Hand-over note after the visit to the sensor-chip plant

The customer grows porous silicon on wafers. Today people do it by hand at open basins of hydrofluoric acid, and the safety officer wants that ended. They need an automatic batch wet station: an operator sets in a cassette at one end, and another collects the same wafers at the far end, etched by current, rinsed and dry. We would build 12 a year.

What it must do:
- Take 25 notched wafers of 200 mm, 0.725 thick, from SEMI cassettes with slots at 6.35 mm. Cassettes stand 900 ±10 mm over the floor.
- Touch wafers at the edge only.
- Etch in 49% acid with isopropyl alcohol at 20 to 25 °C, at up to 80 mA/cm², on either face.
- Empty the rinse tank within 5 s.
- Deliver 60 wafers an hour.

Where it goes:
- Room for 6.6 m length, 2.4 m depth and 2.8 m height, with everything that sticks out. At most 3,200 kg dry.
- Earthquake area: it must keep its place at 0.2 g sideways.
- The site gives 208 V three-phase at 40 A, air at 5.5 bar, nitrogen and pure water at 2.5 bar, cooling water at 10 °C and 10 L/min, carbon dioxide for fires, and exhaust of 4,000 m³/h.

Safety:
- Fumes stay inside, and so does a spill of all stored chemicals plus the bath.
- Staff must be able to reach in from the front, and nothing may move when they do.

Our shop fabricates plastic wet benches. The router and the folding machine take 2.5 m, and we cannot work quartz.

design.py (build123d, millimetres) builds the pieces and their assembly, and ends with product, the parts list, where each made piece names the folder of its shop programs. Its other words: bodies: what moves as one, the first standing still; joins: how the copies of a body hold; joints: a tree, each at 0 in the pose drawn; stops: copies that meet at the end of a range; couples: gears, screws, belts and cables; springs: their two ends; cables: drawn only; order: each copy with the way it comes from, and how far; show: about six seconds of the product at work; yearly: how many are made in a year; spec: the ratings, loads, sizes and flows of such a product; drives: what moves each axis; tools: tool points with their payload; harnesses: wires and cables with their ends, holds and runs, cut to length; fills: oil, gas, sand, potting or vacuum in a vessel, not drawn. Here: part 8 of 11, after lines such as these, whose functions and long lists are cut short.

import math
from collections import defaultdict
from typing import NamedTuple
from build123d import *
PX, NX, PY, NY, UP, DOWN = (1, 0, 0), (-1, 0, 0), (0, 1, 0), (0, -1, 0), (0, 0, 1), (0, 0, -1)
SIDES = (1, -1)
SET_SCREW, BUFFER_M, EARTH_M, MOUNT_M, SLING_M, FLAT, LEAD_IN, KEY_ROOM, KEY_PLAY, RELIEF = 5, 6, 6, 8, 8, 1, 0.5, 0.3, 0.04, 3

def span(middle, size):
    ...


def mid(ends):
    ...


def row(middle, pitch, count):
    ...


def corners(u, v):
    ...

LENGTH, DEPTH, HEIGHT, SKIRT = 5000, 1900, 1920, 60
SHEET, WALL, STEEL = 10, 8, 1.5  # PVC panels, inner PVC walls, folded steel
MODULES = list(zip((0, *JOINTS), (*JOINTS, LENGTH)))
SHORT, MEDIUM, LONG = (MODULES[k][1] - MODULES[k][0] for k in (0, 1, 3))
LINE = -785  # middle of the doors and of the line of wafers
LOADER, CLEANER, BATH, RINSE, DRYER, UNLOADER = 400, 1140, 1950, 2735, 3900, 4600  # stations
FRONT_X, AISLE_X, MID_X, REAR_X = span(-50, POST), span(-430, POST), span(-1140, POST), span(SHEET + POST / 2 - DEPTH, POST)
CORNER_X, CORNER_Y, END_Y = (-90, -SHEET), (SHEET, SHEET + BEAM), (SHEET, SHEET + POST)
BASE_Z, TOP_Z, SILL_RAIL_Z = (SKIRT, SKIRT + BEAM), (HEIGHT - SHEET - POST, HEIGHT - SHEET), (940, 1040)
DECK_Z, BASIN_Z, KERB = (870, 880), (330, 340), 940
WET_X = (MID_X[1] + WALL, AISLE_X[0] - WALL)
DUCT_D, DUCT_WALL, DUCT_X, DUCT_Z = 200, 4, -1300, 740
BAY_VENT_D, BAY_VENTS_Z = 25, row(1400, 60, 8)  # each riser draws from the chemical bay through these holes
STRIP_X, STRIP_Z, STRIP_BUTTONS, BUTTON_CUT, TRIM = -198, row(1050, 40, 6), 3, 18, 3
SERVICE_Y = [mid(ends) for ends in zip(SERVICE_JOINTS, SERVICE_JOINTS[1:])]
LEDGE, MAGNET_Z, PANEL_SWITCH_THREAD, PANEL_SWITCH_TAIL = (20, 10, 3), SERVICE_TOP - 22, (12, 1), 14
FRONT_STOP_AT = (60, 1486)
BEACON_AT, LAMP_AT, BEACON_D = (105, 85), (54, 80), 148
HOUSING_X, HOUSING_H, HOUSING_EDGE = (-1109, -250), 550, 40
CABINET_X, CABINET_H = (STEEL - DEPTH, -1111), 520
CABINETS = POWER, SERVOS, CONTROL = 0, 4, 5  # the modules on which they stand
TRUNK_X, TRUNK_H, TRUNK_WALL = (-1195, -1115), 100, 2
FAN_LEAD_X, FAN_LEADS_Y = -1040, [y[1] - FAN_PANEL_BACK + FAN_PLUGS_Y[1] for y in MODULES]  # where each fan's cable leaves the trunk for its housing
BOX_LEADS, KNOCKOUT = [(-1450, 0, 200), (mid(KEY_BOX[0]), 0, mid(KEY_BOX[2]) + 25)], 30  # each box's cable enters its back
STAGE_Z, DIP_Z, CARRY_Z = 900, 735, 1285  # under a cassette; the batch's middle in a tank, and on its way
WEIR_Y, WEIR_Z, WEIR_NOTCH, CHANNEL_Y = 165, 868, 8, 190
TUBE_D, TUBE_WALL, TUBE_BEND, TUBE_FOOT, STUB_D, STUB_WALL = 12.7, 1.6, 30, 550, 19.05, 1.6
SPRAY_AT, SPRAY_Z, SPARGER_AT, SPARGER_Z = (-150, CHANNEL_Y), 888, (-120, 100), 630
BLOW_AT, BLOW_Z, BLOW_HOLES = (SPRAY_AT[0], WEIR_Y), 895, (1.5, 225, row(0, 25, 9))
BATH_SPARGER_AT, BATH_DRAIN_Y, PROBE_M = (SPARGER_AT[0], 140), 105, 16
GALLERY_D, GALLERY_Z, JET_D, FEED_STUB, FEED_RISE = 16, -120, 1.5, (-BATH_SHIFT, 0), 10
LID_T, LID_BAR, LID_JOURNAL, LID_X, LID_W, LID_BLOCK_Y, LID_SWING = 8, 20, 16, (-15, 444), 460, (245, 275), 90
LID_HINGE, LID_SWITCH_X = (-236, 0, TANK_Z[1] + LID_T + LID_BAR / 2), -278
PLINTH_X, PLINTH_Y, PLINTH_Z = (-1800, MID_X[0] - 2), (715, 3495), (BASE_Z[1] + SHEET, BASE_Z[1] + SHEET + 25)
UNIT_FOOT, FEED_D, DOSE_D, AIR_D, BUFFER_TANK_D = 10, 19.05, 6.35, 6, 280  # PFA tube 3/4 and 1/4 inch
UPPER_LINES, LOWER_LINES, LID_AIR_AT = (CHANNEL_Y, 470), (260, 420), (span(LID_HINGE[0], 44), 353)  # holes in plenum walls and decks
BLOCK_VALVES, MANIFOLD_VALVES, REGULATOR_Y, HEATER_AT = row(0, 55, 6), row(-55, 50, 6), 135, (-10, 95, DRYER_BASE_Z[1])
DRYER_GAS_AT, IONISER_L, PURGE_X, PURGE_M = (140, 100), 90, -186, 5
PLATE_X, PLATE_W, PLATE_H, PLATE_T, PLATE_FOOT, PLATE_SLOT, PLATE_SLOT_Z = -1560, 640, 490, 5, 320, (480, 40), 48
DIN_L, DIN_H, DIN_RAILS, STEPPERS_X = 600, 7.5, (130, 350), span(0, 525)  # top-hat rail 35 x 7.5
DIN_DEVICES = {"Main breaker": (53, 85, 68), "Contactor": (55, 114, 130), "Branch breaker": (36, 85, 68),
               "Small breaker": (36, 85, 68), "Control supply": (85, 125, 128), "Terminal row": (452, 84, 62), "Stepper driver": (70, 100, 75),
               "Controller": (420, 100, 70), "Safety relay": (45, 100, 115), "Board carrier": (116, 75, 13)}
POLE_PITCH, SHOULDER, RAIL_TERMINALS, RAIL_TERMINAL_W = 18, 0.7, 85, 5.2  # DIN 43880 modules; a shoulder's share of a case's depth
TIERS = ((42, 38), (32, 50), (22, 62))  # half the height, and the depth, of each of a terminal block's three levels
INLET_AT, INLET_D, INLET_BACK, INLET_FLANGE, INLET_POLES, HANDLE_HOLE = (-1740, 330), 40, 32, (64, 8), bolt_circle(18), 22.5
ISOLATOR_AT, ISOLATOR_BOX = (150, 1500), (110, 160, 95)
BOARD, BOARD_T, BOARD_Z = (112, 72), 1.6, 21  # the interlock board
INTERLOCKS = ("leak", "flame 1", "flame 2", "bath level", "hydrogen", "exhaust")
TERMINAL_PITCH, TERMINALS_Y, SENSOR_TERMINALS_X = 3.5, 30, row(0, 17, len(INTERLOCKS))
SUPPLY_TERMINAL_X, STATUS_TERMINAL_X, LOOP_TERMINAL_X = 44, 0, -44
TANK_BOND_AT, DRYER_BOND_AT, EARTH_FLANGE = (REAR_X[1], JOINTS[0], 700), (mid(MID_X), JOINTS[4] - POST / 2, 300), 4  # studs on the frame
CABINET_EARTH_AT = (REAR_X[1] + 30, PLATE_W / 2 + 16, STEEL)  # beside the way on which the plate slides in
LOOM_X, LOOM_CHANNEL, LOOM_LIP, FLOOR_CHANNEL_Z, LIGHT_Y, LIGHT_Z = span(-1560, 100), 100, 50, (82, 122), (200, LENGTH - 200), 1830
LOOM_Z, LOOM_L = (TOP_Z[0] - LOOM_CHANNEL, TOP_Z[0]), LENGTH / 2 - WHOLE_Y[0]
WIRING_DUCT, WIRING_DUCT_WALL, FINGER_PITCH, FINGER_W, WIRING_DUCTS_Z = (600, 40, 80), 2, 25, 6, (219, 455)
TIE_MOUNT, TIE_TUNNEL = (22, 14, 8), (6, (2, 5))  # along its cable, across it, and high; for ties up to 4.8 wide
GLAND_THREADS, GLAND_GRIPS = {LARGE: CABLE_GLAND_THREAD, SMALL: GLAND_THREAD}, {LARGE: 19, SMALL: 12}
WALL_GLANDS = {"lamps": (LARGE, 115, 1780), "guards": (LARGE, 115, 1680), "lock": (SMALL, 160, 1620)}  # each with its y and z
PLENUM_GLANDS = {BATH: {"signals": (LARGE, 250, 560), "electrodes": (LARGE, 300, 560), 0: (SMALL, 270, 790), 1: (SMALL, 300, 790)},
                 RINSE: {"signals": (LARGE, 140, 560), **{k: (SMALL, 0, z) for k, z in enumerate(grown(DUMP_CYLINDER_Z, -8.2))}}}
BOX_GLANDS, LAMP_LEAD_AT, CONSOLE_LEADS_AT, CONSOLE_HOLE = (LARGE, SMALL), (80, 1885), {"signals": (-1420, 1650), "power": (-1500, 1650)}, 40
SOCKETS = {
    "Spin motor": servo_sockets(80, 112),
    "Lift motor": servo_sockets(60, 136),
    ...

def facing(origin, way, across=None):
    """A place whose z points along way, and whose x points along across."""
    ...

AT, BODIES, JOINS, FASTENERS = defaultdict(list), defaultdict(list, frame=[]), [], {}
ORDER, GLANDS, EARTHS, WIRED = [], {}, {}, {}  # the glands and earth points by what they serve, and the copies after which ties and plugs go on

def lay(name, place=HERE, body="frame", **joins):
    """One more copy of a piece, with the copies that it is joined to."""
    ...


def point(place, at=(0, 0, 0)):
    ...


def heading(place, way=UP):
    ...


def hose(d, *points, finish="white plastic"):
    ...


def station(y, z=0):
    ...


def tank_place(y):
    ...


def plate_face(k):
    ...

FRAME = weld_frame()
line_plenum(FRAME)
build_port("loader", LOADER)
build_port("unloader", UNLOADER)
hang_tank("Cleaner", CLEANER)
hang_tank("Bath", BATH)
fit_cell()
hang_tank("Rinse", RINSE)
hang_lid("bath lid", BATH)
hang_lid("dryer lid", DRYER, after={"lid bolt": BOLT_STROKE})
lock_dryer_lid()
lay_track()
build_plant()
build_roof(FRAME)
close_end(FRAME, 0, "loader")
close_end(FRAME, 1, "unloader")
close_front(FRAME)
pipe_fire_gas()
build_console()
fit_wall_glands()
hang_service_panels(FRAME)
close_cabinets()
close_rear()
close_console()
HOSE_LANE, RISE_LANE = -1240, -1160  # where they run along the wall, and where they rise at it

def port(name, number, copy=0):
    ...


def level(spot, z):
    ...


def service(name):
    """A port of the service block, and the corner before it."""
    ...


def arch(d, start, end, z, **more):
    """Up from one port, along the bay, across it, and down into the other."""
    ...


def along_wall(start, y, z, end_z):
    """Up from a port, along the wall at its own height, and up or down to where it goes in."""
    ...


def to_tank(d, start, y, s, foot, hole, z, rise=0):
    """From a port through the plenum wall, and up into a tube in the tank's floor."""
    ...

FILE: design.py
def pipe_acid():
    """Each hose's last number is the height at which it runs."""
    def valve(number, side):
        return port("Valve block", number + len(BLOCK_VALVES) * (side == "rear"))

    def beside(spot, by):
        return [spot, level(spot, 325), (spot[0] + by, spot[1], 325)]

    alcohol, acid, vent, drain, alcohol_dose, acid_dose = range(len(BLOCK_VALVES))
    arch(TUBE_D, valve(alcohol, "front"), service("alcohol"), 490, finish="stainless steel")
    arch(TUBE_D, valve(alcohol, "rear"), port("Solvent tank", 0), 680, finish="stainless steel")
    arch(TUBE_D, valve(acid, "front"), service("acid"), 450)
    arch(TUBE_D, port("Buffer tank", 0), valve(acid, "rear"), 670)
    arch(DOSE_D, port("Solvent tank", 1), port("Metering pump", 0), 670)
    arch(DOSE_D, port("Buffer tank", 1), port("Metering pump", 0, 1), 670)
    for k, dose in enumerate((alcohol_dose, acid_dose)):
        arch(DOSE_D, port("Metering pump", 1, k), beside(valve(dose, "front"), 25), 550 - 15 * k)
        arch(DOSE_D, beside(valve(dose, "rear"), -20 - 12 * k), port("Bellows pump", 3 + k), 550 - 15 * k)
    for outlet, z in zip((port("Solvent tank", 3), port("Buffer tank", 2)), BAY_VENTS_Z):  # relief valve and vent end inside the first riser
        mouth = (DUCT_X - DUCT_D / 2 + 2 * DUCT_WALL, CLEANER, z)
        hose(TUBE_D, outlet, level(outlet, z), *[(mouth[0] - 55, y, z) for y in (outlet[1], CLEANER)], mouth)
    to_tank(FEED_D, port("Bellows pump", 0), BATH, -1, (0, CHANNEL_Y), UPPER_LINES, 470)
    to_tank(FEED_D, port("Bellows pump", 1), BATH, 1, (0, CHANNEL_Y), UPPER_LINES, 470)
    arch(FEED_D, port("Bellows pump", 2), port("Acid filter", 0), 660)
    arch(FEED_D, port("Bath cooler", 0), port("Acid filter", 1), 670)
    to_tank(TUBE_D, port("Bath cooler", 1), BATH, -1, BATH_SPARGER_AT, LOWER_LINES, 420)
    to_tank(FEED_D, port("Bath cooler", 2), BATH, 1, FEED_STUB, (FEED_STUB[1], LOWER_LINES[1]), 420, FEED_RISE)
    to_tank(TUBE_D, port("Bath cooler", 3), BATH, 1, BATH_SPARGER_AT, LOWER_LINES, 420)
    arch(TUBE_D, service("cooling feed"), port("Bath cooler", 5), 735)
    arch(TUBE_D, service("cooling return"), port("Bath cooler", 4), 595)
    hose(TUBE_D, *service("tray drain"), level(service("tray drain")[1], PLINTH_Z[1] + 2))  # the site's aspirator empties the tray
    arch(TUBE_D, valve(vent, "rear"), port("Acid filter", 2), 660)
    arch(TUBE_D, valve(vent, "front"), service("filter vent"), 420)
    to_tank(FEED_D, valve(drain, "front"), BATH, -1, (0, BATH_DRAIN_Y), (BATH_DRAIN_Y, LOWER_LINES[1]), 340)  # it stays below the bath's floor all the way
    arch(TUBE_D, valve(drain, "rear"), service("bath drain"), 510)

def pipe_water():
    *valves, inlet = [port("Valve manifold", number) for number in range(len(MANIFOLD_VALVES) + 1)]
    arch(FEED_D, service("water"), inlet, 410)
    arch(TUBE_D, port("Bellows pump", 5), valves[0], 440)  # make-up water
    to_tank(TUBE_D, valves[1], CLEANER, -1, SPRAY_AT, UPPER_LINES, 360)
    to_tank(TUBE_D, valves[2], CLEANER, 1, SPRAY_AT, UPPER_LINES, 380)
    to_tank(TUBE_D, valves[3], RINSE, -1, SPARGER_AT, LOWER_LINES, 420)
    to_tank(TUBE_D, valves[4], RINSE, -1, SPRAY_AT, UPPER_LINES, 340)
    to_tank(TUBE_D, valves[5], RINSE, 1, SPRAY_AT, UPPER_LINES, 470)


def pipe_nitrogen():
    *valves, inlet = [port("Valve manifold", number, 1) for number in range(len(MANIFOLD_VALVES) + 1)]
    ioniser, purge = point(AT["Ioniser"][0], (0, 0, IONISER_L)), point(station(DRYER, DIP_Z), (PURGE_X, 75, 0))
    cold, hot = port("Gas heater", 0), port("Gas heater", 1)
    arch(FEED_D, service("nitrogen"), inlet, 370)
    arch(DOSE_D, valves[0], port("Solvent tank", 2), 690)  # the blanket
    to_tank(TUBE_D, valves[1], CLEANER, -1, BLOW_AT, LOWER_LINES, 500)
    to_tank(TUBE_D, valves[2], CLEANER, 1, BLOW_AT, LOWER_LINES, 520)
    to_tank(TUBE_D, valves[3], RINSE, 1, SPARGER_AT, LOWER_LINES, 420)  # the bubbler
    hose(DOSE_D, *along_wall(valves[4], DRYER + 170, 340, DIP_Z), (purge[0] - 10, DRYER + 170, DIP_Z), purge)
    hose(TUBE_D, *along_wall(valves[5], cold[1], 370, 370), level(cold, 370), cold)
    hose(TUBE_D, hot, level(hot, 440), (RISE_LANE + 20, hot[1], 440), (RISE_LANE + 20, *ioniser[1:]), ioniser)


pipe_acid()
pipe_water()
pipe_nitrogen()


# ================================================================ wiring: ends, holds and runs
PLANS, MOUNTS = [], defaultdict(list)
STAND_OFF, SPARE = 16, (0.005, 4)  # of a way from the face that it follows; the share that is cut more than the way's length, and its most
PLUG_L = {"M8": 30, "M12": 40, "M12 power 3": 46, "M17": 52, "RJ45": 22, "C13": 44, "USB-A": 24, "HDMI": 30, "JST": 3, "pluggable": 10,
          "ferrule": 5, "ring": 11, "spade": 12, "screw": 2, "solder": 1}
WIRE_D = {0.25: 1.5, 0.5: 1.7, 0.75: 2.3, 1.5: 3, 2.5: 3.7, 4: 4.2, 6: 4.8, 10: 6.1, 16: 7.3}
CABLE_D = {"2x0.25": 4.2, "3x0.25": 4.3, "4x0.25": 4.8, "6x0.25": 5.6, "8x0.25": 6.3, "12x0.25": 7.4, "18x0.25": 8.7, "2x0.5": 5, "4x0.5": 5.7, "7x0.5": 7.1, "12x0.5": 9,
           "3x0.75": 5.7, "3x1.5": 7.1, "5x1.5": 8.8, "3x4": 10.1, "5x4": 12.4, "3x0.25 FEP": 3.7, "4x0.25 FEP": 4, "2x0.25 robot": 4.2, "4x0.25 robot": 4.8,
           "2x0.25 screened light blue": 4.7, "4x0.25 screened FEP": 4.5, "4x0.25 screened twisted-pair": 5.3,
           "8x0.5 screened": 8.1, "4x0.75 screened": 6.9, "4x0.25 screened chain": 5.3, "4x0.5 screened chain": 6.2, "6x0.75 screened chain": 8.1, "Cat6": 6, "USB": 4, "HDMI": 6}
SENSOR_CORES = ("brown", "white", "blue", "black", "grey")  # IEC 60947-5-2, by pin
MAINS_CORES = ("black", "brown", "grey", "white", "red")
NUMBERED_CORES = ("white", "brown", "green", "yellow", "grey", "pink", "blue", "red", "black", "violet", "grey-pink", "red-blue", "white-green", "brown-green",
                  "white-yellow", "yellow-brown", "white-grey", "grey-brown")  # DIN 47100
DRESSED, FREE, UNTIED = {"dressed": True}, {}, {"dressed": False}  # a free bundle of three or more is tied along its way; in the trunk it is not
# A tie mount goes on as soon as its host stands; on the frame and the lining, when nothing more slides along them.
MOUNTED_AFTER = {**dict.fromkeys(FRAME["under deck"], WIRED["bulkheads"]), "Floor channel-1": WIRED["frame"], "Loom channel-1": "Partition-2"}
MADE_OFF = {"fitted_in_place": True}  # a plug with screw terminals, which goes on when its cable has been threaded


def figures(vector, digits=1):
    return [round(v, digits) + 0 for v in vector]


def place_of(copy):
    name, number = copy.rsplit("-", 1)
    return AT[name][int(number) - 1]


def body_of(copy):
    return next((body for body, copies in BODIES.items() if copy in copies), "frame")


def on_mains(net):
    return net == "PE" or net[:2] in ("L1", "L2", "L3")


def put_after(copy, new, steps=ORDER):
    """Slips a step into the order, behind the one that puts this copy."""
    for n, one in enumerate(steps):
        if copy in one.get("put", ()):
            steps.insert(n + 1, new)
            return True
        if put_after(copy, new, one.get("steps", ())):
            return True
    return False


def rounded_length(points, radius):
    legs = [b - a for a, b in zip(points, points[1:])]
    length = sum(leg.length for leg in legs)
    for n, (before, after) in enumerate(zip(legs, legs[1:])):
        turn = math.radians(before.get_angle(after))
        if turn > 0.01:
            reach = min(radius * math.tan(turn / 2), before.length / (1 + (n > 0)), after.length / (1 + (n < len(legs) - 2)))
            length -= reach * (2 - turn / math.tan(turn / 2))
    return length


class Link(NamedTuple):
    """A cable, a hose, or a wire (which has no kind), between two ends. Each core: net, pin, pin, colour, amps."""
    kind: str
    d: float
    mm2: float
    ends: tuple
    cores: list
    amps: float = 0

    @property
    def radius(self):
        return self.d * (2.5 if not self.kind else 5.5 if "screened" in self.kind else 4.5 if self.kind.split()[0] in ("Cat6", "USB", "HDMI") else 3.5)


class Way(NamedTuple):
    """A run in the making: the end or hold that it leaves, the way in which it leaves, and its corners so far.
    Corners are given from origin; flip = -1 gives them for the far end of the machine."""
    harness: "Harness"
    node: str
    along: Vector
    corners: tuple = ()
    style: dict = FREE
    origin: tuple = (0, 0, 0)
    flip: int = 1

    @property
    def at(self):
        return self.corners[-1] if self.corners else self.harness.spots[self.node]

    def seen_from(self, origin=(0, 0, 0), flip=1):
        return self._replace(origin=origin, flip=flip)

    def laid(self, style):
        return self._replace(style=style)

    def turned(self):
        """Leaves the same hold on its other side."""
        return self._replace(along=-self.along, corners=())

    def via(self, *corners):
        return self._replace(corners=(*self.corners, *map(Vector, corners)))

    def to(self, x=None, y=None, z=None):
        y = y if y is None else self.flip * y
        return self.via([now if new is None else new + zero for now, new, zero in zip(self.at, (x, y, z), self.origin)])

    def arrive(self, node, along, **more):
        self.harness.runs.append({"nodes": [self.node, node], "ways": [self.along, along], "corners": list(self.corners), "style": self.style, **more})
        return self._replace(node=node, along=along, corners=(), style=self.harness.style)

    def hold(self, name, along=None, **how):
        """The last corner becomes a hold."""
        before = self._replace(corners=self.corners[:-1])
        along = Vector(along[0], self.flip * along[1], along[2]) if along else (self.at - before.at).normalized()
        node = f"{name} {len(self.harness.holds) + 1}"
        self.harness.holds[node], self.harness.spots[node] = {**how, "along": figures(along, 3)}, self.at
        return before.arrive(node, along)

    def fork(self):
        return self.hold("fork")

    def tie(self, host, face, along=None, **more):
        """A tie on a mount, which is cemented to that face of its host."""
        way = self.hold("tie", along, **more)
        self.harness.seats[way.node] = (host, Vector(face[0], self.flip * face[1], face[2]))
        return way

    def down(self, host, face, *heights, **more):
        way = self
        for z in heights:
            way = way.to(z=z).tie(host, face, DOWN, **more)
        return way

    def through(self, gland, **more):
        place = place_of(gland)
        grip, along = Vector(point(place, (0, 0, GLAND_GRIPS[gland.rsplit("-", 1)[0]]))), Vector(heading(place))
        along *= math.copysign(1, along.dot(grip - self.at))
        return self.via(grip).seen_from().hold("gland", tuple(along), by=gland, **more).seen_from(self.origin, self.flip)

    def meet(self, other, **more):
        """Joins two ways at their last corners."""
        self.via(*other.corners[::-1]).arrive(other.node, -other.along, **more)
        return other.node

    def plug(self, copy, socket="plug", **more):
        return self.meet(self.harness.socket(copy, socket, **more))

    def feed(self, copy, kind, nets, amps=0.05, socket="plug", **more):
        """Ends on a unit, with a cable from where the harness starts."""
        self.harness.cable(self.harness.root, self.plug(copy, socket, **more), kind, nets, amps)

    def strip(self, kind, nets, amps=0.05):
        """Here the jacket of a cable from the harness's start ends, and its cores go on singly."""
        before = self._replace(corners=self.corners[:-1])
        along, node = (self.at - before.at).normalized(), f"jacket {len(self.harness.ends) + 1}"
        self.harness.ends[node], self.harness.spots[node] = {"by": "strip", "at": figures(self.at), "along": figures(along, 3)}, self.at
        self.harness.cable(self.harness.root, node, kind, nets, amps)
        return before.arrive(node, along)


class Harness:
    def __init__(self, name, after=None, style=FREE):
        self.name, self.after, self.style, self.root = name, after or WIRED["machine"], style, None
        self.ends, self.holds, self.spots, self.seats, self.runs, self.links = {}, {}, {}, {}, [], []
        PLANS.append(self)

    def end(self, name, copy, by, at, out, **more):
        self.ends[name] = {"on": copy, "by": by, "at": figures(at, 2), "out": figures(out, 3), **more}
        self.spots[name] = Vector(at) + Vector(out) * PLUG_L.get(by, PLUG_L.get(by.split()[0], 0))
        self.root = self.root or name
        return Way(self, name, Vector(out), style=self.style)

    def socket(self, copy, which="plug", **more):
        socket, place = SOCKETS[copy.rsplit("-", 1)[0]][which], place_of(copy)
        poles = {**({"row": heading(place, socket.row)} if socket.row else {}), **({"pitch": socket.pitch} if socket.pitch else {}),
                 **({"keyed": "label"} if socket.by[0] == "M" else {"keyed": "coding pins and a label"} if socket.by.startswith("pluggable") else {})}
        return self.end(copy if which == "plug" else f"{copy} {which}", copy, socket.by, point(place, socket.mouth), heading(place, socket.out), **poles, **more)

    def ring(self, earth, out, **more):
        stud = EARTHS[earth]
        return self.end(stud, stud, f"ring M{EARTH_M}", point(place_of(stud), (0, 0, EARTH_FLANGE * stud.startswith("Earth stud"))), out, row=heading(place_of(stud)), **more)

    def cable(self, a, b, kind, nets=(), amps=0.05, first=1):
        """nets: in the order of the pins, with None for a pin that stays free. amps: of each core, or of all. first: the pole at which it starts on a."""
        by = self.ends[b]["by"]
        pins = [n for n, net in enumerate(nets, 1) if net]
        sensor, mains = by.split()[0] in ("M8", "M12", "lead") and len(nets) <= 5, "PE" in nets
        colours = MAINS_CORES if mains and len(nets) <= 5 else SENSOR_CORES if sensor else NUMBERED_CORES
        cores = [[nets[n - 1], *[str(n if self.ends[end]["by"][0] == "M" else k + start) for end, start in ((a, first), (b, 1))], "green-yellow" if nets[n - 1] == "PE" else colours[n - 1],
                  0 if nets[n - 1] == "PE" else amps[k] if isinstance(amps, tuple) else amps] for k, n in enumerate(pins)]
        self.links.append(Link(f"{kind} cable", CABLE_D[kind], float(kind.split()[0].split("x")[-1]) if nets else 0, (a, b), cores, 0 if nets else amps))

    def wire(self, net, a, b, mm2, amps=0.05, colour=None):
        """a, b: each an end and its pin."""
        colour = colour or ("green-yellow" if net == "PE" else "black" if on_mains(net) else "white-blue" if net.endswith("0V") else "dark blue")
        self.links.append(Link("", WIRE_D[mm2], mm2, (a[0], b[0]), [[net, str(a[1]), str(b[1]), colour, 0 if net == "PE" else amps]]))

    def hose(self, a, b, d=AIR_D):
        self.links.append(Link(f"PU hose {d:g}x{2 * d / 3:.0f}", d, 0, (a, b), []))

    def runs_at(self, node):
        return [run for run in self.runs if node in run["nodes"]]

    def path(self, node, goal, came=None):
        if node == goal:
            return []
        for run in self.runs_at(node):
            rest = None if run is came else self.path(run["nodes"][run["nodes"][0] == node], goal, run)
            if rest is not None:
                return [run, *rest]

    def bundle(self, run):
        sizes = [link.d for link in run["links"]]
        return sizes[0] if len(sizes) == 1 else 1.2 * math.hypot(*sizes)

    def fill_runs(self):
        """Finds what each run carries; a fork at which nothing branches, and no cover ends, becomes a corner."""
        for run in self.runs:
            run["links"] = []
        for link in self.links:
            for run in self.path(*link.ends):
                run["links"].append(link)
        self.runs = [run for run in self.runs if run["links"]]
        for node in [node for node in self.holds if node.startswith("fork") and len(self.runs_at(node)) < 3]:
            pair = self.runs_at(node)
            if len({run["style"].get("cover") for run in pair}) > 1:
                continue
            for run, last in zip(pair, (1, 0)):
                if run["nodes"][last] != node:
                    run.update(nodes=run["nodes"][::-1], ways=[way and -way for way in run["ways"][::-1]], corners=run["corners"][::-1])
            if pair:
                first, second = pair
                first.update(nodes=[first["nodes"][0], second["nodes"][1]], ways=[first["ways"][0], second["ways"][1]],
                             corners=[*first["corners"], self.spots[node], *second["corners"]], style={**first["style"], **second["style"]})
                self.runs = [run for run in self.runs if run is not second]
            del self.holds[node]

    def fit_mounts(self):
        for node, (host, face) in self.seats.items():
            seat, hold = self.spots[node] - face * STAND_OFF, self.holds[node]
            hold["tie"] = lay("Tie mount", facing(seat, face, hold["along"]), body_of(host), glue=[host])
            stage = MOUNTED_AFTER.get(host, host)
            MOUNTS[stage, host, tuple(figures(face))].append(hold["tie"])
            if hold.get("after") == stage:
                hold["after"] = hold["tie"]
            self.spots[node] = seat + face * (TIE_MOUNT[2] + max(map(self.bundle, self.runs_at(node))) / 2)

    def cut(self, run):
        """A run's corners, with one before each end or hold that it doesn't meet straight, and its length."""
        radius = max(link.radius for link in run["links"]) + (self.bundle(run) - max(link.d for link in run["links"])) / 2
        points = [self.spots[run["nodes"][0]], *run["corners"], self.spots[run["nodes"][1]]]
        for along, s in zip(run["ways"], SIDES):
            leg = points[1] - points[0]
            if along and leg.get_angle(along * s) > 8:
                points.insert(1, points[0] + along * s * min(radius, 0.45 * leg.length))
            points.reverse()
        length = rounded_length(points, radius)
        length = run.get("length") or length + min(length * SPARE[0], SPARE[1]) + run.get("slack", 0)
        cover = {"cover": "ties"} if len(run["links"]) > 2 and not run["style"] else {}
        return {"via": [run["nodes"][0], math.ceil(length), *map(figures, points[1:-1]), run["nodes"][1]], **run["style"], **cover}

    def made_up(self):
        self.fill_runs()
        self.fit_mounts()
        return {"name": self.name, "after": self.after, "ends": self.ends,
                "holds": {node: {**hold, "at": figures(self.spots[node])} for node, hold in self.holds.items()},
                "runs": [self.cut(run) for run in self.runs],
                "wires": [[net, f"{link.ends[0]}.{a}", f"{link.ends[1]}.{b}", f"{link.mm2:g} mm2 {colour}", amps]
                          for link in self.links if not link.kind for net, a, b, colour, amps in link.cores],
                "cables": [{"kind": link.kind, "d": link.d, "from": link.ends[0], "to": link.ends[1], **({"cores": link.cores} if link.cores else {}),
                            **({"amps": link.amps} if link.amps else {})} for link in self.links if link.kind]}


# ================================================================ wiring: the cabinets
FOOT_TIE_W, LOOP_W, DRIVE_LOOP_W, OVER_LIP, TRUNK_Z = 100, 200, 260, LOOM_Z[1] - 22, HEIGHT + CABINET_H  # the first three before a mounting plate's face
FINGER_GAPS, FINGERS = (row(0, FINGER_PITCH, WIRING_DUCT[0] // FINGER_PITCH + n) for n in (0, 1))
SERVO_CORES = {"power": ("U", "V", "W", "PE", "brake +", "brake -"), "encoder": ("encoder 5V", "encoder +", "encoder 0V", "encoder -")}
STEPPER_CORES = ("A+", "A-", "B+", "B-", "brake +", "brake -", "encoder +", "encoder -")
LINK_WIRES = {"24V": (4, 2), "0V": (2.5, 8), "24V outputs": (1.5, 6), "24V logic": (0.75, 1.5)}  # between the terminals of a row: mm2 and amps


def motor_nets(motor, cores):
    return [core if core in ("PE", None) else f"{motor} {core}" for core in cores]


def nearest_gap(u):
    return min(FINGER_GAPS[::-1], key=lambda gap: abs(u - gap))


def past_fingers(u, play):
    """Where a wire from a pole at u heads for, so that it passes a duct's fingers within that play of a gap's middle."""
    gap = nearest_gap(u)
    return u + (min(max(u, gap - play), gap + play) - u) * 1.4


class Terminal(NamedTuple):
    """A pole that the cabinet's own wires reach: its place on the plate, and the side on which the wire leaves."""
    copy: str
    at: tuple
    side: int
    mm2: float = 0.5
    amps: float = 0.05
    pin: tuple = ()  # the end and pin, if it is a pole of a plug or of the board
    net: str = ""  # its name on the board


class Cabinet:
    """Every cable ends on the row of terminals, and is tied to the plate's foot; like nets of a group are bridged there, and screens go to the earthed rail.
    From the row single wires go through the ducts to the devices."""

    def __init__(self, k, name, fused=None, first=0):
        number = CABINETS.index(k) + 1
        self.k, self.face, self.fused, self.taken, self.leaving = k, plate_face(k), fused, 0, 0
        self.row, self.plate, self.shell, self.floor = (f"{piece}-{number}" for piece in ("Terminal row", "Mounting plate", "Cabinet shell", "Cabinet floor"))
        self.ducts = [f"Wiring duct-{n}" for n, place in enumerate(AT["Wiring duct"], 1) if abs(place.position.Y - mid(MODULES[k])) < 1]
        self.groups, self.devices, self.entries, self.panel = [], defaultdict(list), {}, Harness(f"{name} plate", WIRED[k], DRESSED)
        way = self.enter(Harness(f"Earth of {name.lower()} cabinet", style=DRESSED), 2)
        way = way.to(x=PLATE_X - 120).to(z=HEIGHT + 50).via(self.spot(-CABINET_EARTH_AT[1], 12, 160))
        self.bond(way, ("cabinet", k), PX, 16 if k == POWER else 6, after=EARTHS["cabinet", k])
        self.taken = max(first, self.taken)

    def spot(self, u, v, w):
        return Vector(point(self.face, (u, v, w)))

    def to_foot(self, way, u):
        """From a socket or terminal on the plate, down in a loop to its tie."""
        lane = PLATE_T + STAND_OFF
        return way.via(self.spot(u, lane, LOOP_W), self.spot(u, lane, FOOT_TIE_W)).tie(self.plate, UP)

    def enter(self, harness, blocks):
        """Gives a harness the next blocks of the row."""
        places = row(0, RAIL_TERMINAL_W, RAIL_TERMINALS)[self.taken:self.taken + blocks]
        self.taken += blocks
        self.groups.append((harness, places))
        return harness.end(self.row, self.row, "ferrule", self.spot(mid((places[0], places[-1])), DIN_RAILS[0] + 5 - TIERS[1][0], DIN_H + TIERS[1][1]), NX)

    def start(self, harness, blocks):
        way = self.enter(harness, blocks)
        return self.to_foot(way.to(x=PLATE_X - LOOP_W), mid(MODULES[self.k]) - way.at.Y)

    def behind_plate(self, way):
        """Through the plate's slot; also gives the way's place in a hole that it shares."""
        u, self.leaving = mid(MODULES[self.k]) - way.at.Y, self.leaving + 1
        return way.via(self.spot(u, PLATE_SLOT_Z, 10), self.spot(u, PLATE_SLOT_Z, -40)), mid(MODULES[self.k]) - 0.14 * u

    def below_roof(self, way, z=OVER_LIP):
        way, y = self.behind_plate(way)
        return way.to(DUCT_X + 22 * (self.leaving % 3 - 1), y).to(z=z)

    def into_loom(self, way, lane, toward):
        """lane: six lie side by side, the signals behind and the power in front; the next six lie on them."""
        way = self.below_roof(way).to(x=LOOM_X[0] + 13 + 15 * (lane % 6))
        return way.to(y=way.at.Y + 110 * toward, z=LOOM_Z[0] + 13 + 17 * (lane // 6))

    def up_the_shell(self, way):
        """The ties behind the plate are closed before it goes in."""
        early = WIRED["trunk", self.k]
        way = self.behind_plate(way)[0].to(x=PLATE_X + 100, z=HEIGHT + STEEL + STAND_OFF).to(x=PLATE_X + 140).tie(self.floor, UP, after=early)
        return way.to(x=PLATE_X + 200).to(x=CABINET_X[1] - STEEL - STAND_OFF, z=HEIGHT + 120).to(z=HEIGHT + 240).tie(self.shell, NX, after=early)

    def into_trunk(self, tie, seat, toward, lane=None):
        """seat: its place in the bush; as a rule its lane in the trunk lies twice as far from the middle."""
        x, y = mid(TRUNK_X) + seat[0], mid(MODULES[self.k]) + seat[1]
        way = tie.to(z=HEIGHT + 290).to(x, y, TRUNK_Z - 70).to(z=TRUNK_Z + 60)
        return way.to(x + seat[0] if lane is None else mid(TRUNK_X) + lane, y + 170 * toward, TRUNK_Z + 14)

    def bond(self, way, earth, out, mm2, **more):
        way.harness.wire("PE", (self.row, 1), (way.meet(way.harness.ring(earth, out, **more)), 1), mm2)

    def poles(self, copy, side, nets, mm2=0.5, amps=0.05, pitch=POLE_PITCH, w=32, shift=0):
        """A device's terminals on its upper (1) or lower (-1) face; those without a net are only returned."""
        u, v, _ = (self.face.inverse() * place_of(copy)).position
        v += side * DIN_DEVICES[copy.rsplit("-", 1)[0]][1] / 2
        poles = [Terminal(copy, (at, v, w), side, mm2, amps) for at in row(u + shift, pitch, len(nets))]
        for net, pole in zip(nets, poles):
            if net:
                self.devices[net].append(pole)
        return poles

    def plug(self, copy, which, nets, mm2, amps):
        way = self.panel.socket(copy, which)
        self.entries[way.node] = (tuple((self.face.inverse() * Pos(way.at)).position), round(way.along.Z))
        for n, net in enumerate(nets, 1):
            self.devices[net].append(Terminal(copy, *self.entries[way.node], mm2, amps, (way.node, n)))

    def on_board(self, ref, x, side, nets, mm2=0.5):
        """nets: of each pin, its name on the board and its name in the machine."""
        board = "Interlock board-1"
        at = tuple((self.face.inverse() * place_of(board) * Pos(x, side * (TERMINALS_Y + 9), BOARD_T + 3)).position)
        self.panel.ends[ref], self.panel.spots[ref], self.entries[ref] = {"board": board, "ref": ref, "out": [0, 0, side]}, self.spot(*at), (at, side)
        for n, (inside, net) in enumerate(nets, 1):
            self.devices[net].append(Terminal(board, at, side, mm2, 0.1, (ref, n), inside))

    def pin(self, pole):
        """The poles of one device that lie before one gap of a duct make one end."""
        if pole.pin:
            return pole.pin
        gap = nearest_gap(pole.at[0])
        name = f"{pole.copy} {'top' if pole.side > 0 else 'foot'} {FINGER_GAPS.index(gap) + 1}"
        pins, at = self.panel.ends.get(name, {}).get("pins", {}), figures(self.spot(*pole.at), 2)
        if at not in pins.values():
            pins[str(len(pins) + 1)] = at
        middle = sum(map(Vector, pins.values()), Vector()) / len(pins)
        if len(pins) > 1:
            middle.Y = mid(MODULES[self.k]) - gap
        way = self.panel.end(name, pole.copy, "ferrule", middle, (0, 0, pole.side), pins=pins)
        self.entries[name] = (tuple((self.face.inverse() * Pos(way.at)).position), pole.side)
        return name, next(pin for pin, place in pins.items() if place == at)

    def link(self, net, a, b, mm2, amps):
        a, b = sorted((a, b), key=lambda pole: not pole.net)
        if self.pin(a)[0] != self.pin(b)[0]:  # neighbours in the row take a plug-in bridge
            self.panel.wire(f"{a.net}>{net}" if a.net else net, self.pin(a), self.pin(b), mm2, amps)

    def heavy_link(self, net, a, b, level, amps, lean=0):
        """A wire of 16 mm2, which is bent to shape by itself and runs across at that level; its legs lean inward to miss a duct's fingers."""
        wire = Harness(f"Link {net}", WIRED[self.k], DRESSED)
        legs = [wire.end(pole.copy, pole.copy, "ferrule", self.spot(*pole.at), (0, 0, pole.side)) for pole in (a, b)]
        start, end = (leg.via(*[leg.at + leg.along * 5] * bool(lean), self.spot(pole.at[0] - s * lean, level, pole.at[2])) for leg, pole, s in zip(legs, (a, b), (-1, 1)))
        wire.wire(net, (start.node, 1), (start.meet(end), 1), 16, amps)

    def fill_row(self):
        """Gives each core its terminal, like nets side by side; a core of 4 mm2 or more takes the width of two. Returns the row's upper poles, by net and group."""
        upper, fed = defaultdict(list), set()
        for harness, places in self.groups:
            cores = sorted(((core, link.ends.index(self.row) + 1, link.mm2 >= 4) for link in harness.links if self.row in link.ends for core in link.cores),
                           key=lambda one: (not one[2], one[0][0]))
            free, pins, poles = [(n, tier) for n in range(len(places)) for tier in range(len(TIERS))], {}, defaultdict(list)
            for core, side, thick in cores:
                seats = [free.pop(0) for _ in range(2 * len(TIERS) if thick else 1)]
                (n, tier), wide = seats[0], thick * RAIL_TERMINAL_W / 2
                core[side] = f"{n + 1}{'abc'[tier]}"
                pins[core[side]] = figures(self.spot(places[n] + wide, DIN_RAILS[0] + 5 - TIERS[tier][0], DIN_H + TIERS[tier][1]), 2)
                net = self.fused(core[0]) if self.fused else core[0]
                poles[net] += [Terminal(self.row, (places[n] + wide, DIN_RAILS[0] + TIERS[tier][0], DIN_H + TIERS[tier][1] - 6), 1) for n, tier in seats[:len(TIERS)]]
            harness.ends[self.row]["pins"] = pins
            for net, group in poles.items():
                upper[net].append(group)
        return upper

    def wire_up(self, rest=None):
        """rest: takes the nets that end nowhere else in this cabinet."""
        upper = self.fill_row()
        if rest:
            rest([net for net, groups in upper.items() if len(groups) == 1 and net not in self.devices and net != "PE" and len(groups[0]) == 1])
        for net in {**upper, **self.devices}:
            groups, devices = upper.get(net, []), sorted(self.devices.get(net, []), key=lambda pole: (-pole.mm2, pole.at[0]))
            spare = [pole for group in groups for pole in group] if net == "PE" else max(groups, key=len, default=[])[::-1]
            if net != "PE":  # the earth terminals meet on the rail
                firsts = [group[0] for group in groups]
                for a, b in zip(firsts, firsts[1:]):
                    self.link(net, a, b, *LINK_WIRES.get(net, (1.5, 4) if on_mains(net) else (0.5, 0.2)))
            for n, pole in enumerate(devices):
                if spare or n:  # from a terminal of its own, or on from the device before
                    self.link(net, spare[n] if n < max(len(spare) - (len(groups) > 1), bool(spare)) else devices[n - 1], pole, pole.mm2, pole.amps)
        self.fill_ducts()

    def fill_ducts(self):
        """Each end's wires pass the nearest gap between a duct's fingers, and join the others in it."""
        panel, spines = self.panel, defaultdict(list)
        for name, (at, side) in self.entries.items():
            spines[side > 0 and at[1] > DIN_RAILS[1]].append((name, at, side))
        last = []
        for upper, entries in sorted(spines.items()):
            level, low = WIRING_DUCTS_Z[upper], min(at[0] for name, at, side in entries)
            high = PLATE_W / 2 if len(spines) > 1 else max(at[0] for name, at, side in entries)
            forks = {f"fork {'top' if upper else 'foot'} {n}": u for n, u in enumerate(FINGERS[1::2], 1) if low + 15 < u < high - 15}
            for fork, u in forks.items():
                panel.holds[fork], panel.spots[fork] = {"along": list(NY)}, self.spot(u, level, 46)
            for name, (u, v, w), side in entries:
                links = [link for link in panel.links if name in link.ends]
                goal = self.entries[links[0].ends[links[0].ends[0] == name]][0][0]
                aim = u + math.copysign(25, goal - u) if len(links) == 1 and links[0].mm2 >= 6 and abs(goal - u) > 55 else u  # a stiff wire bends toward its goal
                fork = min(forks, key=lambda fork: abs(forks[fork] - aim))
                play = max((FINGER_PITCH - FINGER_W - sum(sorted(link.d for link in links)[-2:])) / 2 - 2, 0)
                inside = 2 if abs(forks[fork] - nearest_gap(u)) > 20 else 11
                Way(panel, name, Vector(0, 0, side), style=DRESSED).via(self.spot(past_fingers(u, play), level - side * inside, min(w, 66))).arrive(fork, None)
            for a, b in zip(forks, list(forks)[1:]):
                Way(panel, a, None, style={**DRESSED, "in": self.ducts[upper]}).arrive(b, None)
            last.append(b)
        if len(last) > 1:  # from duct to duct at the plate's edge
            Way(panel, last[0], None, style={**DRESSED, "cover": "spiral"}).via(*[self.spot(PLATE_W / 2 + 5, v, 46) for v in WIRING_DUCTS_Z]).arrive(last[1], None)


def fused_in_power(net):
    return "24V" if net.startswith("24V") else net


def fused_in_control(net):
    return "24V outputs" if net.startswith("24V") and net not in ("24V logic", "24V motion") else net


def loom(y):
    return f"Loom channel-{1 + (y > LENGTH / 2)}"


def along_loom(way, y):
    return way.laid({**DRESSED, "in": loom(mid((way.at.Y, y)))})


def out_of_loom(way, y):
    """Up over the channel's lip at y. What has lain in it for a short way only is not dressed there."""
    way = along_loom(way, y) if abs(y - way.harness.spots[way.node].Y) > 1000 else way.laid(FREE)
    return way.to(y=y - math.copysign(110, y - way.at.Y)).to(y=y, z=OVER_LIP)


def loom_fork(way, y):
    """A fork in the channel, for a branch that leaves at y."""
    return along_loom(way, y).to(y=y - math.copysign(170, y - way.at.Y)).fork()


def wire_mains(power):
    """From the inlet down to the isolator, and back up to the main breaker. The isolator's panel comes off with both looms on it."""
    inlet, phases, sleeved = place_of("Mains inlet-1"), ("L1", "L2", "L3"), {**DRESSED, "cover": "sleeve"}
    coming, going = Harness("Mains to isolator", style=sleeved), Harness("Isolator to breaker", style=sleeved)
    pins = {str(n): point(inlet, (x, y, -INLET_BACK)) for n, (x, y) in enumerate(INLET_POLES, 1)}
    start = coming.end("inlet", "Mains inlet-1", "ferrule", point(inlet, (0, 0, -INLET_BACK)), NY, pins=pins)
    fork, earth = start.via(power.spot(-265, INLET_AT[1], PLATE_X - INLET_AT[0])).to(z=HEIGHT + 200).fork(), power.enter(coming, 2)
    coming.wire("PE", ("inlet", 4), (fork.to(z=HEIGHT + 160).meet(earth.to(x=INLET_AT[0] + 20)), 1), 16)
    poles = power.poles("Main breaker-1", -1, (None,) * 3, w=42)
    u, v, w = poles[1].at
    breaker = going.end("breaker", "Main breaker-1", "ferrule", power.spot(u, v, w), DOWN, row=list(NY), pitch=POLE_PITCH).via(power.spot(u, v - 42, w), power.spot(u, v - 42, LOOP_W))
    for harness, way, u, gland, nets in ((coming, fork.via(power.spot(-265, 120, PLATE_X - INLET_AT[0])), -226, "in", "site"), (going, breaker, -202, "out", "switched")):
        y = point(place_of("Isolator-1"), SOCKETS["Isolator"][gland].at)[1]
        way = power.below_roof(power.to_foot(way, u).laid({"cover": "sleeve"}), LOOM_Z[0] - STAND_OFF).to(x=DUCT_X - 120, y=y).to(x=mid(LOOM_X)).tie(loom(y), DOWN)
        end = way.laid({"cover": "sleeve"}).to(x=REAR_X[0] + 130).to(x=REAR_X[0] + ISOLATOR_BOX[2] / 2, z=LOOM_Z[0] + 10).meet(harness.socket("Isolator-1", gland), slack=20)
        for n, phase in enumerate(phases, 1):
            harness.wire(f"{phase} {nets}", (harness.root, n), (end, n), 16, 36)


def wire_power_plate(power):
    """Main breaker, both contactors and three branch breakers lie in series.
    The 24 V supply and the fans' breaker hang on the main breaker; the fans have a contactor of their own."""
    three, two = (None,) * 3, (None,) * 2
    tops = [power.poles(copy, 1, three, w=22) for copy in ("Main breaker-1", "Contactor-1")]
    feet = [power.poles(copy, -1, three) for copy in ("Contactor-1", "Contactor-2")]
    for n in range(3):
        power.heavy_link(f"L{n + 1} main", tops[0][n], tops[1][n], WIRING_DUCTS_Z[1] + 9 * (n - 1), 36, (0, 0, 26)[n])
        power.heavy_link(f"L{n + 1} between", feet[0][n], feet[1][n], DIN_RAILS[1] - 84 - 9 * n, 30)
    main, first_top, second_top = (power.poles(copy, 1, three, w=42) for copy in ("Main breaker-1", "Contactor-1", "Contactor-2"))  # the terminals' second chambers
    for copy, name, phases, sources, amps in (("Control supply-1", "main", (1, 2), main, 3), ("Small breaker-2", "main", (3, 1), first_top, 5),
                                              ("Branch breaker-1", "held", (1, 2), second_top, 17), ("Branch breaker-2", "held", (2, 3), second_top, 16),
                                              ("Small breaker-1", "held", (3, 1), second_top, 2.4)):
        for phase, pole in zip(phases, power.poles(copy, 1, two)):
            power.link(f"L{phase} {name}", sources[phase - 1], pole, 6, amps)
    power.poles("Control supply-1", -1, ("24V", "0V", "PE"), 6, 17, 9)
    power.poles("Branch breaker-1", -1, ("L1 drives", "L2 drives"), 6, 17)
    power.poles("Branch breaker-2", -1, ("L2 bath", "L3 bath"), 6, 16)
    power.poles("Small breaker-1", -1, ("L3 heater", "L1 heater"), 1.5, 2.4)
    power.poles("Small breaker-2", -1, ("L3 steady", "L1 steady"), 1.5, 4)
    power.poles("Contactor-3", -1, ("L3 steady", "L1 steady", None), 1.5, 3.1)
    power.poles("Contactor-3", 1, ("L3 fans", "L1 fans", None), 1.5, 3.1)
    for n, nets in enumerate((("safe A", "0V", "mirror 0", "mirror 1"), ("safe B", "0V", "mirror 1", "mirror 2"), ("fans on", "0V", None, None)), 1):  # coil and mirror contact
        power.poles(f"Contactor-{n}", -1, nets, 0.75, 0.2, 10, 66)
    power.wire_up()


def wire_servo_plate(servos):
    drives = ("Servo drive-1", "Servo drive-2", "Spin drive-1")
    for copy in drives:
        servos.plug(copy, "mains", ("L1 drives", "L2 drives", "PE"), 2.5, 6)
        servos.plug(copy, "control", ("24V logic", "0V", "safe A", "safe B", "safe D"), 0.75, 1)  # the last three: both channels of safe torque off, and the brakes
    servos.plug("Bath supply-1", "mains", ("L2 bath", "L3 bath", "PE"), 4, 16)
    for n in (1, 2):
        servos.plug(f"Stepper driver-{n}", "supply", ("safe D", "0V"), 1.5, 4)
    servos.wire_up()
    chain = ("Stepper driver-1", *drives, "Bath supply-1", "Stepper driver-2")[::-1]
    for n, (a, b) in enumerate(zip(chain, chain[1:]), 1):  # patch cords of the motion bus
        cord = Harness(f"Motion bus {n}", WIRED[SERVOS])
        start, end = cord.socket(a, "bus in"), cord.socket(b, "bus out")
        x = min(start.at.X, end.at.X) - 40
        cord.cable(start.node, start.to(x=x).meet(end.to(x=x)), "Cat6")


def wire_control_plate(control):
    relay, controller = "Safety relay-1", "Controller-1"
    control.poles(relay, -1, ("stop A0", "stop A5", "stop B0", "stop B5", "loop 0", "mirror 0"), pitch=6)
    control.poles(relay, -1, ("guard A0", "guard A3", "guard B0", "guard B3", "notch out", "mirror 2"), pitch=6, w=47)
    control.poles(relay, -1, ("24V motion", None, "safe C", "safe D", None, None), 1.5, 8, 6, 62)
    control.poles(relay, -1, (None, "safe A", None, None, "safe B", "notch +"), 0.75, 0.3, 6, 62)
    control.poles(relay, 1, ("24V logic", "0V", None, None, None, None), 0.75, 0.2, 6)
    control.poles(relay, 1, (None, None, "reset", "safety sound", None, "loop 2"), pitch=6)
    control.poles(controller, 1, ("24V outputs", "0V", "PE"), 1.5, 5, 6, shift=-110)
    control.poles(controller, 1, ("24V logic",), 0.75, 1, shift=-92)
    control.poles(controller, 1, (*[f"{name} sound" for name in INTERLOCKS], "reset", "safety sound"), pitch=6, shift=114)
    control.on_board("J1", SUPPLY_TERMINAL_X, 1, (("VIN", "24V logic"), ("GND", "0V")), 0.75)
    control.on_board("J2", LOOP_TERMINAL_X, 1, (("LOOP6", "loop 2"), ("LOOP0", "loop 1")))
    control.on_board("J3", STATUS_TERMINAL_X, 1, [(f"OK{n}", f"{name} sound") for n, name in enumerate(INTERLOCKS, 1)][::-1])
    for n, (name, x) in enumerate(zip(INTERLOCKS, SENSOR_TERMINALS_X), 1):
        control.on_board(f"J{10 + n}", x, -1, zip(("+24V", f"IN{n}", "GND"), (f"{name} +", name, f"{name} 0V")))

    def to_signal_modules(nets):
        nets = [*nets, "notch out"]  # the notch motor's supply goes on over the safety relay
        for tier, w in enumerate((32, 47)):
            control.poles(controller, -1, [*nets[tier::2], *[None] * 46][:46], pitch=6, w=w)

    control.wire_up(to_signal_modules)

def wire_trunk(power, servos, control):
    """The feeds from cabinet to cabinet."""
    def across(name, a, b, blocks, seat):
        harness, toward = Harness(name), math.copysign(1, b.k - a.k)
        ties = a.start(harness, blocks), b.start(harness, blocks)
        a.into_trunk(a.up_the_shell(ties[0]).laid(UNTIED), seat, toward).meet(b.into_trunk(b.up_the_shell(ties[1]), seat, -toward))
        return harness, ties

    feeds = across("Drive feeds", power, servos, 13, (-12, 6))[0]
    feeds.cable(power.row, servos.row, "3x4", ("L1 drives", "L2 drives", "PE"), 17)
    feeds.cable(power.row, servos.row, "3x4", ("L2 bath", "L3 bath", "PE"), 16)
    feeds.cable(power.row, servos.row, "3x0.75", ("L3 steady", "L1 steady", "PE"), 0.1)
    feeds = across("Control feeds", power, control, 12, (0, -12))[0]
    feeds.cable(power.row, control.row, "5x4", ("24V logic", "24V outputs", "24V motion", "0V", "PE"), (3, 6, 8, 15, 0))
    feeds.cable(power.row, control.row, "7x0.5", ("safe A", "safe B", "mirror 0", "mirror 2", "fans on", "fire sound"), 0.2)
    feeds, ties = across("Drive control", control, servos, 4, (12, 6))
    feeds.cable(control.row, servos.row, "5x1.5", ("24V logic", "0V", "safe A", "safe B", "safe D"), (1.5, 8, 0.1, 0.1, 7))
    ends = []
    for tie, copy, which in zip(ties, ("Controller-1", "Stepper driver-2"), ("motion bus", "bus out")):
        start = feeds.socket(copy, which)
        ends.append(tie.turned().to(x=PLATE_X - LOOP_W - 15).meet(start.to(x=PLATE_X - LOOP_W - 15)))
    feeds.cable(*ends, "Cat6")


def wire_filter_fans(power):
    """A cable from the trunk to each housing's speed controller, which passes the earth on to the housing's stud."""
    fans, nets = Harness("Filter fans"), ("L3 fans", "L1 fans", "PE")
    tie, sizes = power.up_the_shell(power.start(fans, 6)), defaultdict(int)
    for k, y in enumerate(FAN_LEADS_Y):
        size = {SHORT: "Short", MEDIUM: "Medium", LONG: "Long"}[MODULES[k][1] - MODULES[k][0]]
        unit = "Long fan filter unit" if size == "Long" else "Fan filter unit"
        sizes[size] += 1
        sizes[unit] += 1
        housing, controller, front = f"{size} housing-{sizes[size]}", f"Fan controller-{k + 1}", HOUSING_X[1] - STEEL - STAND_OFF
        way = power.into_trunk(tie.laid(DRESSED), (14 - 6 * (k % 2), 14 - 6 * (k // 2)), 1, 6 * (k % 3) - 6)
        way = (way.to(y=y - 320) if k else way).to(y=y, z=TRUNK_Z + TRUNK_H / 2).to(x=FAN_LEAD_X).to(z=HEIGHT + HOUSING_H - 60)
        way = way.to(x=FAN_LEAD_X + 140, z=HEIGHT + HOUSING_H - STEEL - STAND_OFF).to(x=FAN_LEAD_X + 250).tie(housing, DOWN)
        way.to(x=front - 150).tie(housing, DOWN).to(x=front).down(housing, NX, HEIGHT + 400).feed(controller, "3x0.75", nets, 0.7, "mains", **MADE_OFF)
        inside = Harness(f"Filter fan {k + 1}", style=DRESSED)
        plug, earth = inside.socket(controller, "fan"), inside.ring(("housing", k), DOWN)
        fork = plug.to(z=HEIGHT + 225).fork()
        inside.cable(plug.node, fork.to(z=HEIGHT + 260).to(x=front - 60).plug(f"{unit}-{sizes[unit]}"), "3x0.75", (f"L3 fan {k + 1}", f"L1 fan {k + 1}", "PE"), 0.7)
        inside.wire("PE", (plug.node, 3), (fork.to(z=HEIGHT + 245).meet(earth.to(z=HEIGHT + 290)), 1), 1.5)


def wire_cabinet_fan(servos):
    fan = Harness("Cabinet fan")
    tie = servos.start(fan, 4)
    tie.via(servos.spot(110, 25, 50), servos.spot(170, 25, 60), servos.spot(200, 90, 140), servos.spot(170, 186, 160)).feed("Cabinet fan-1", "3x0.75", ("L3 steady", "L1 steady", "PE"), 0.1)


def wire_fire_boxes(power):
    """The fire panel has its own fuse, and watches the release key, and the pull station and strobe on the console."""
    boxes = Harness("Fire boxes")
    way = power.behind_plate(power.start(boxes, 4))[0]
    way = way.to(y=140, z=HEIGHT + STEEL + STAND_OFF, x=PLATE_X + 100).to(x=PLATE_X + 170).tie(power.floor, UP, after=WIRED["trunk", POWER])
    for (x, _, z), name, kind, nets in zip(BOX_LEADS, ("Fire panel", "Release box"), ("12x0.5", "2x0.5"), (
            ("24V fire", "0V", "alarm +", "alarm -", "call +", "call -", "release +", "release -", "fire sound"), ("release +", "release -"))):
        way.to(x=PLATE_X + 230).to(x, 100, HEIGHT + z).through(GLANDS[name]).feed(f"{name}-1", kind, nets, 0.5)


# ================================================================ wiring: the machine
WALL_LANE, POST_LANE, UNDER_DECK = MID_X[1] - STAND_OFF, MID_X[0] - STAND_OFF, DECK_Z[0] - STAND_OFF  # behind the back wall, and behind the posts in it
PANEL_LANE, RAIL_LANE, FRONT_LANE, PLINTH_LANE = SHEET + STAND_OFF, END_Y[1] + STAND_OFF, FRONT_X[0] - STAND_OFF, PLINTH_Z[1] + STAND_OFF
FIRST_TIE, DROP_TIES, CLOSE_TIES = 1720, (1720, 1320, 920), (1660, 1320, 980)
STOPS_IN_SERIES = (5, 1, 3, 4, 2)  # console, loader, its corner, the far corner, unloader


def back_wall(y):
    return f"Back wall-{1 + (y < LENGTH / 2)}"


def down_the_wall(way, y, ties=DROP_TIES):
    return out_of_loom(way, y).to(x=WALL_LANE - 90).to(x=WALL_LANE, z=FIRST_TIE + 60).down(back_wall(y), NX, *ties)


def into_plenum(way, tank, name):
    """Returns the fork behind the gland."""
    kind, y, z = PLENUM_GLANDS[tank][name]
    return way.to(z=z + 260).to(WALL_LANE - 90, tank + y, z + 130).to(z=z).through(GLANDS[tank, name]).to(x=WET_X[0] + 35).fork()


def stop_nets(button):
    n = STOPS_IN_SERIES.index(button)
    return f"stop A{n}", f"stop A{n + 1}", f"stop B{n}", f"stop B{n + 1}"


def up_to_lid(way, tank, k):
    """Through the deck beside the lid's actuator, and over to its top: the two air tubes, and then the cable of its switches."""
    x, hole = point(tank_place(tank))[0], (*LID_AIR_AT[0], LID_SWITCH_X)[k]
    over = (*span(LID_HINGE[0], 24), LID_SWITCH_X)[k]
    return way.to(x + hole, tank + LID_AIR_AT[1], DECK_Z[0] - 80).to(z=LID_HINGE[2] + (85, 85, 105)[k]).to(x + over, tank + LID_BLOCK_Y[1] + 20)


def wire_switches(jacket, switches):
    """Single cores from a jacket's end to a row of switches. Each switch: its copy, and its nets; the common ones go on from one to the next."""
    harness, last, way = jacket.harness, {}, jacket
    cores = [core[0] for core in harness.links[-1].cores]
    colours = [core[3] for core in harness.links[-1].cores]
    for copy, nets in switches:
        end = harness.socket(copy)
        ahead = (end.at - way.at).dot(jacket.along)
        if ahead > 25:
            way = way.laid(DRESSED).via(way.at + jacket.along * (ahead - 12)).fork()
        way.laid(DRESSED).via(end.at + end.along * 22).meet(end)
        for pin, net in enumerate(nets, 1):
            harness.wire(net, last.get(net, (jacket.node, cores.index(net) + 1)), (end.node, pin), 0.25, colour=colours[cores.index(net)])
            last[net] = (end.node, pin)


def through_end_wall(control, k, name, part, blocks, lane):
    harness, (kind, y, z) = Harness(f"{name.capitalize()} {part}"), WALL_GLANDS[part]
    start, end = control.start(harness, blocks), ((0, k * LENGTH, 0), 1 - 2 * k)
    if k:
        way = control.below_roof(start, z).seen_from(*end).to(y=y)
    else:
        way = out_of_loom(control.into_loom(start, lane, -1), y).to(x=DUCT_X - 100).to(x=DUCT_X + 40, z=z)
    return way.through(GLANDS[name, part]).to(x=WET_X[0] + 35)


def wire_lamps(control, k, name):
    """Along the end wall's top rail: the lamp's own lead, and the cable of the work light or those of the window side."""
    way, rail = through_end_wall(control, k, name, "lamps", 4, 0), f"End top rail-{k + 1}"
    if not k:
        way = way.fork()
        way.to(x=WET_X[0] + 70).to(WET_X[0] + 7, LIGHT_Y[0] + 30, LIGHT_Z - 90).feed("Work light-1", "2x0.5", ("work light", None, "0V"), 1.8, **MADE_OFF)
    corner = way.to(x=WET_X[0] + 70).to(-970, RAIL_LANE, mid(TOP_Z)).to(x=-900).tie(rail, PY).to(x=-620).tie(rail, PY).to(x=-340).tie(rail, PY)
    lamp = corner.to(x=-220).to(-160, *LAMP_LEAD_AT).through(GLANDS[name, "lamp"]).to(x=-20).to(*(LAMP_AT, BEACON_AT)[k])
    lamp.feed(*(("Lamp pole-1", "4x0.25", ("lamp green", None, "0V", "lamp red"), 0.13), ("Beacon base-1", "4x0.25", ("beacon amber", "buzzer", "0V", "beacon red"), 1))[k])
    if k:
        wire_front(corner)


def wire_guards(control, k, name):
    """Along the lintel: door lock, the stop button in the corner post, the port's buttons, and from the far end the service panels' switches."""
    n, supply = k + 1, f"24V {name}"
    lintel, panel = f"Lintel-{n}", f"Upper end panel-{n}"
    way = through_end_wall(control, k, name, "guards", 4 + k, 6).to(-1010, RAIL_LANE, 1615).to(x=-950).tie(lintel, PY)
    lock = through_end_wall(control, k, name, "lock", 2, 11).to(x=-1050).to(-990, RAIL_LANE, 1585).to(x=-930).tie(lintel, PY)
    lock.to(x=-880).to(LINE, 150, 1570).to(z=1545).feed(
        f"Door lock-{n}", "6x0.25", (f"{name} lock", "0V", f"guard A{k}", f"guard A{n}", f"guard B{k}", f"guard B{n}"), 0.25)
    tie = way.to(x=-600).tie(lintel, PY).to(x=-390).to(-310, PANEL_LANE).to(x=-250).down(panel, PY, 1550)
    tie.to(z=FRONT_STOP_AT[1]).to(-170, FRONT_STOP_AT[0]).through(GLANDS[name, "stop"]).feed(f"Stop button body-{3 + k}", "4x0.25", stop_nets(3 + k))
    nets = [(supply, f"{name} button {j}", f"{name} light {j}", "0V") for j in range(1, STRIP_BUTTONS + 1)]
    tie = tie.down(panel, PY, 1330, 1110)
    if k:
        way = tie.to(z=1060).to(-170, 90, 1000).to(FRONT_LANE, 170, MAGNET_Z).to(y=210).tie("Sill rail-1", NX).seen_from()
        daisy_chain("Panel switches", way, [f"Panel switch-{j}" for j in range(len(SERVICE_Y), 0, -1)], "2x0.25",
                    lambda j: (f"panel {j}" if j else "loop 0", None, None, "loop 1"), 0.05, FRONT_LANE, MAGNET_Z, "Sill rail-1")
    jacket = tie.to(z=1060).strip("8x0.25", list(dict.fromkeys(sum(nets, ()))))
    wire_switches(jacket, [(f"Green button-{STRIP_BUTTONS * k + j}", nets[j - 1]) for j in range(STRIP_BUTTONS, 0, -1)])
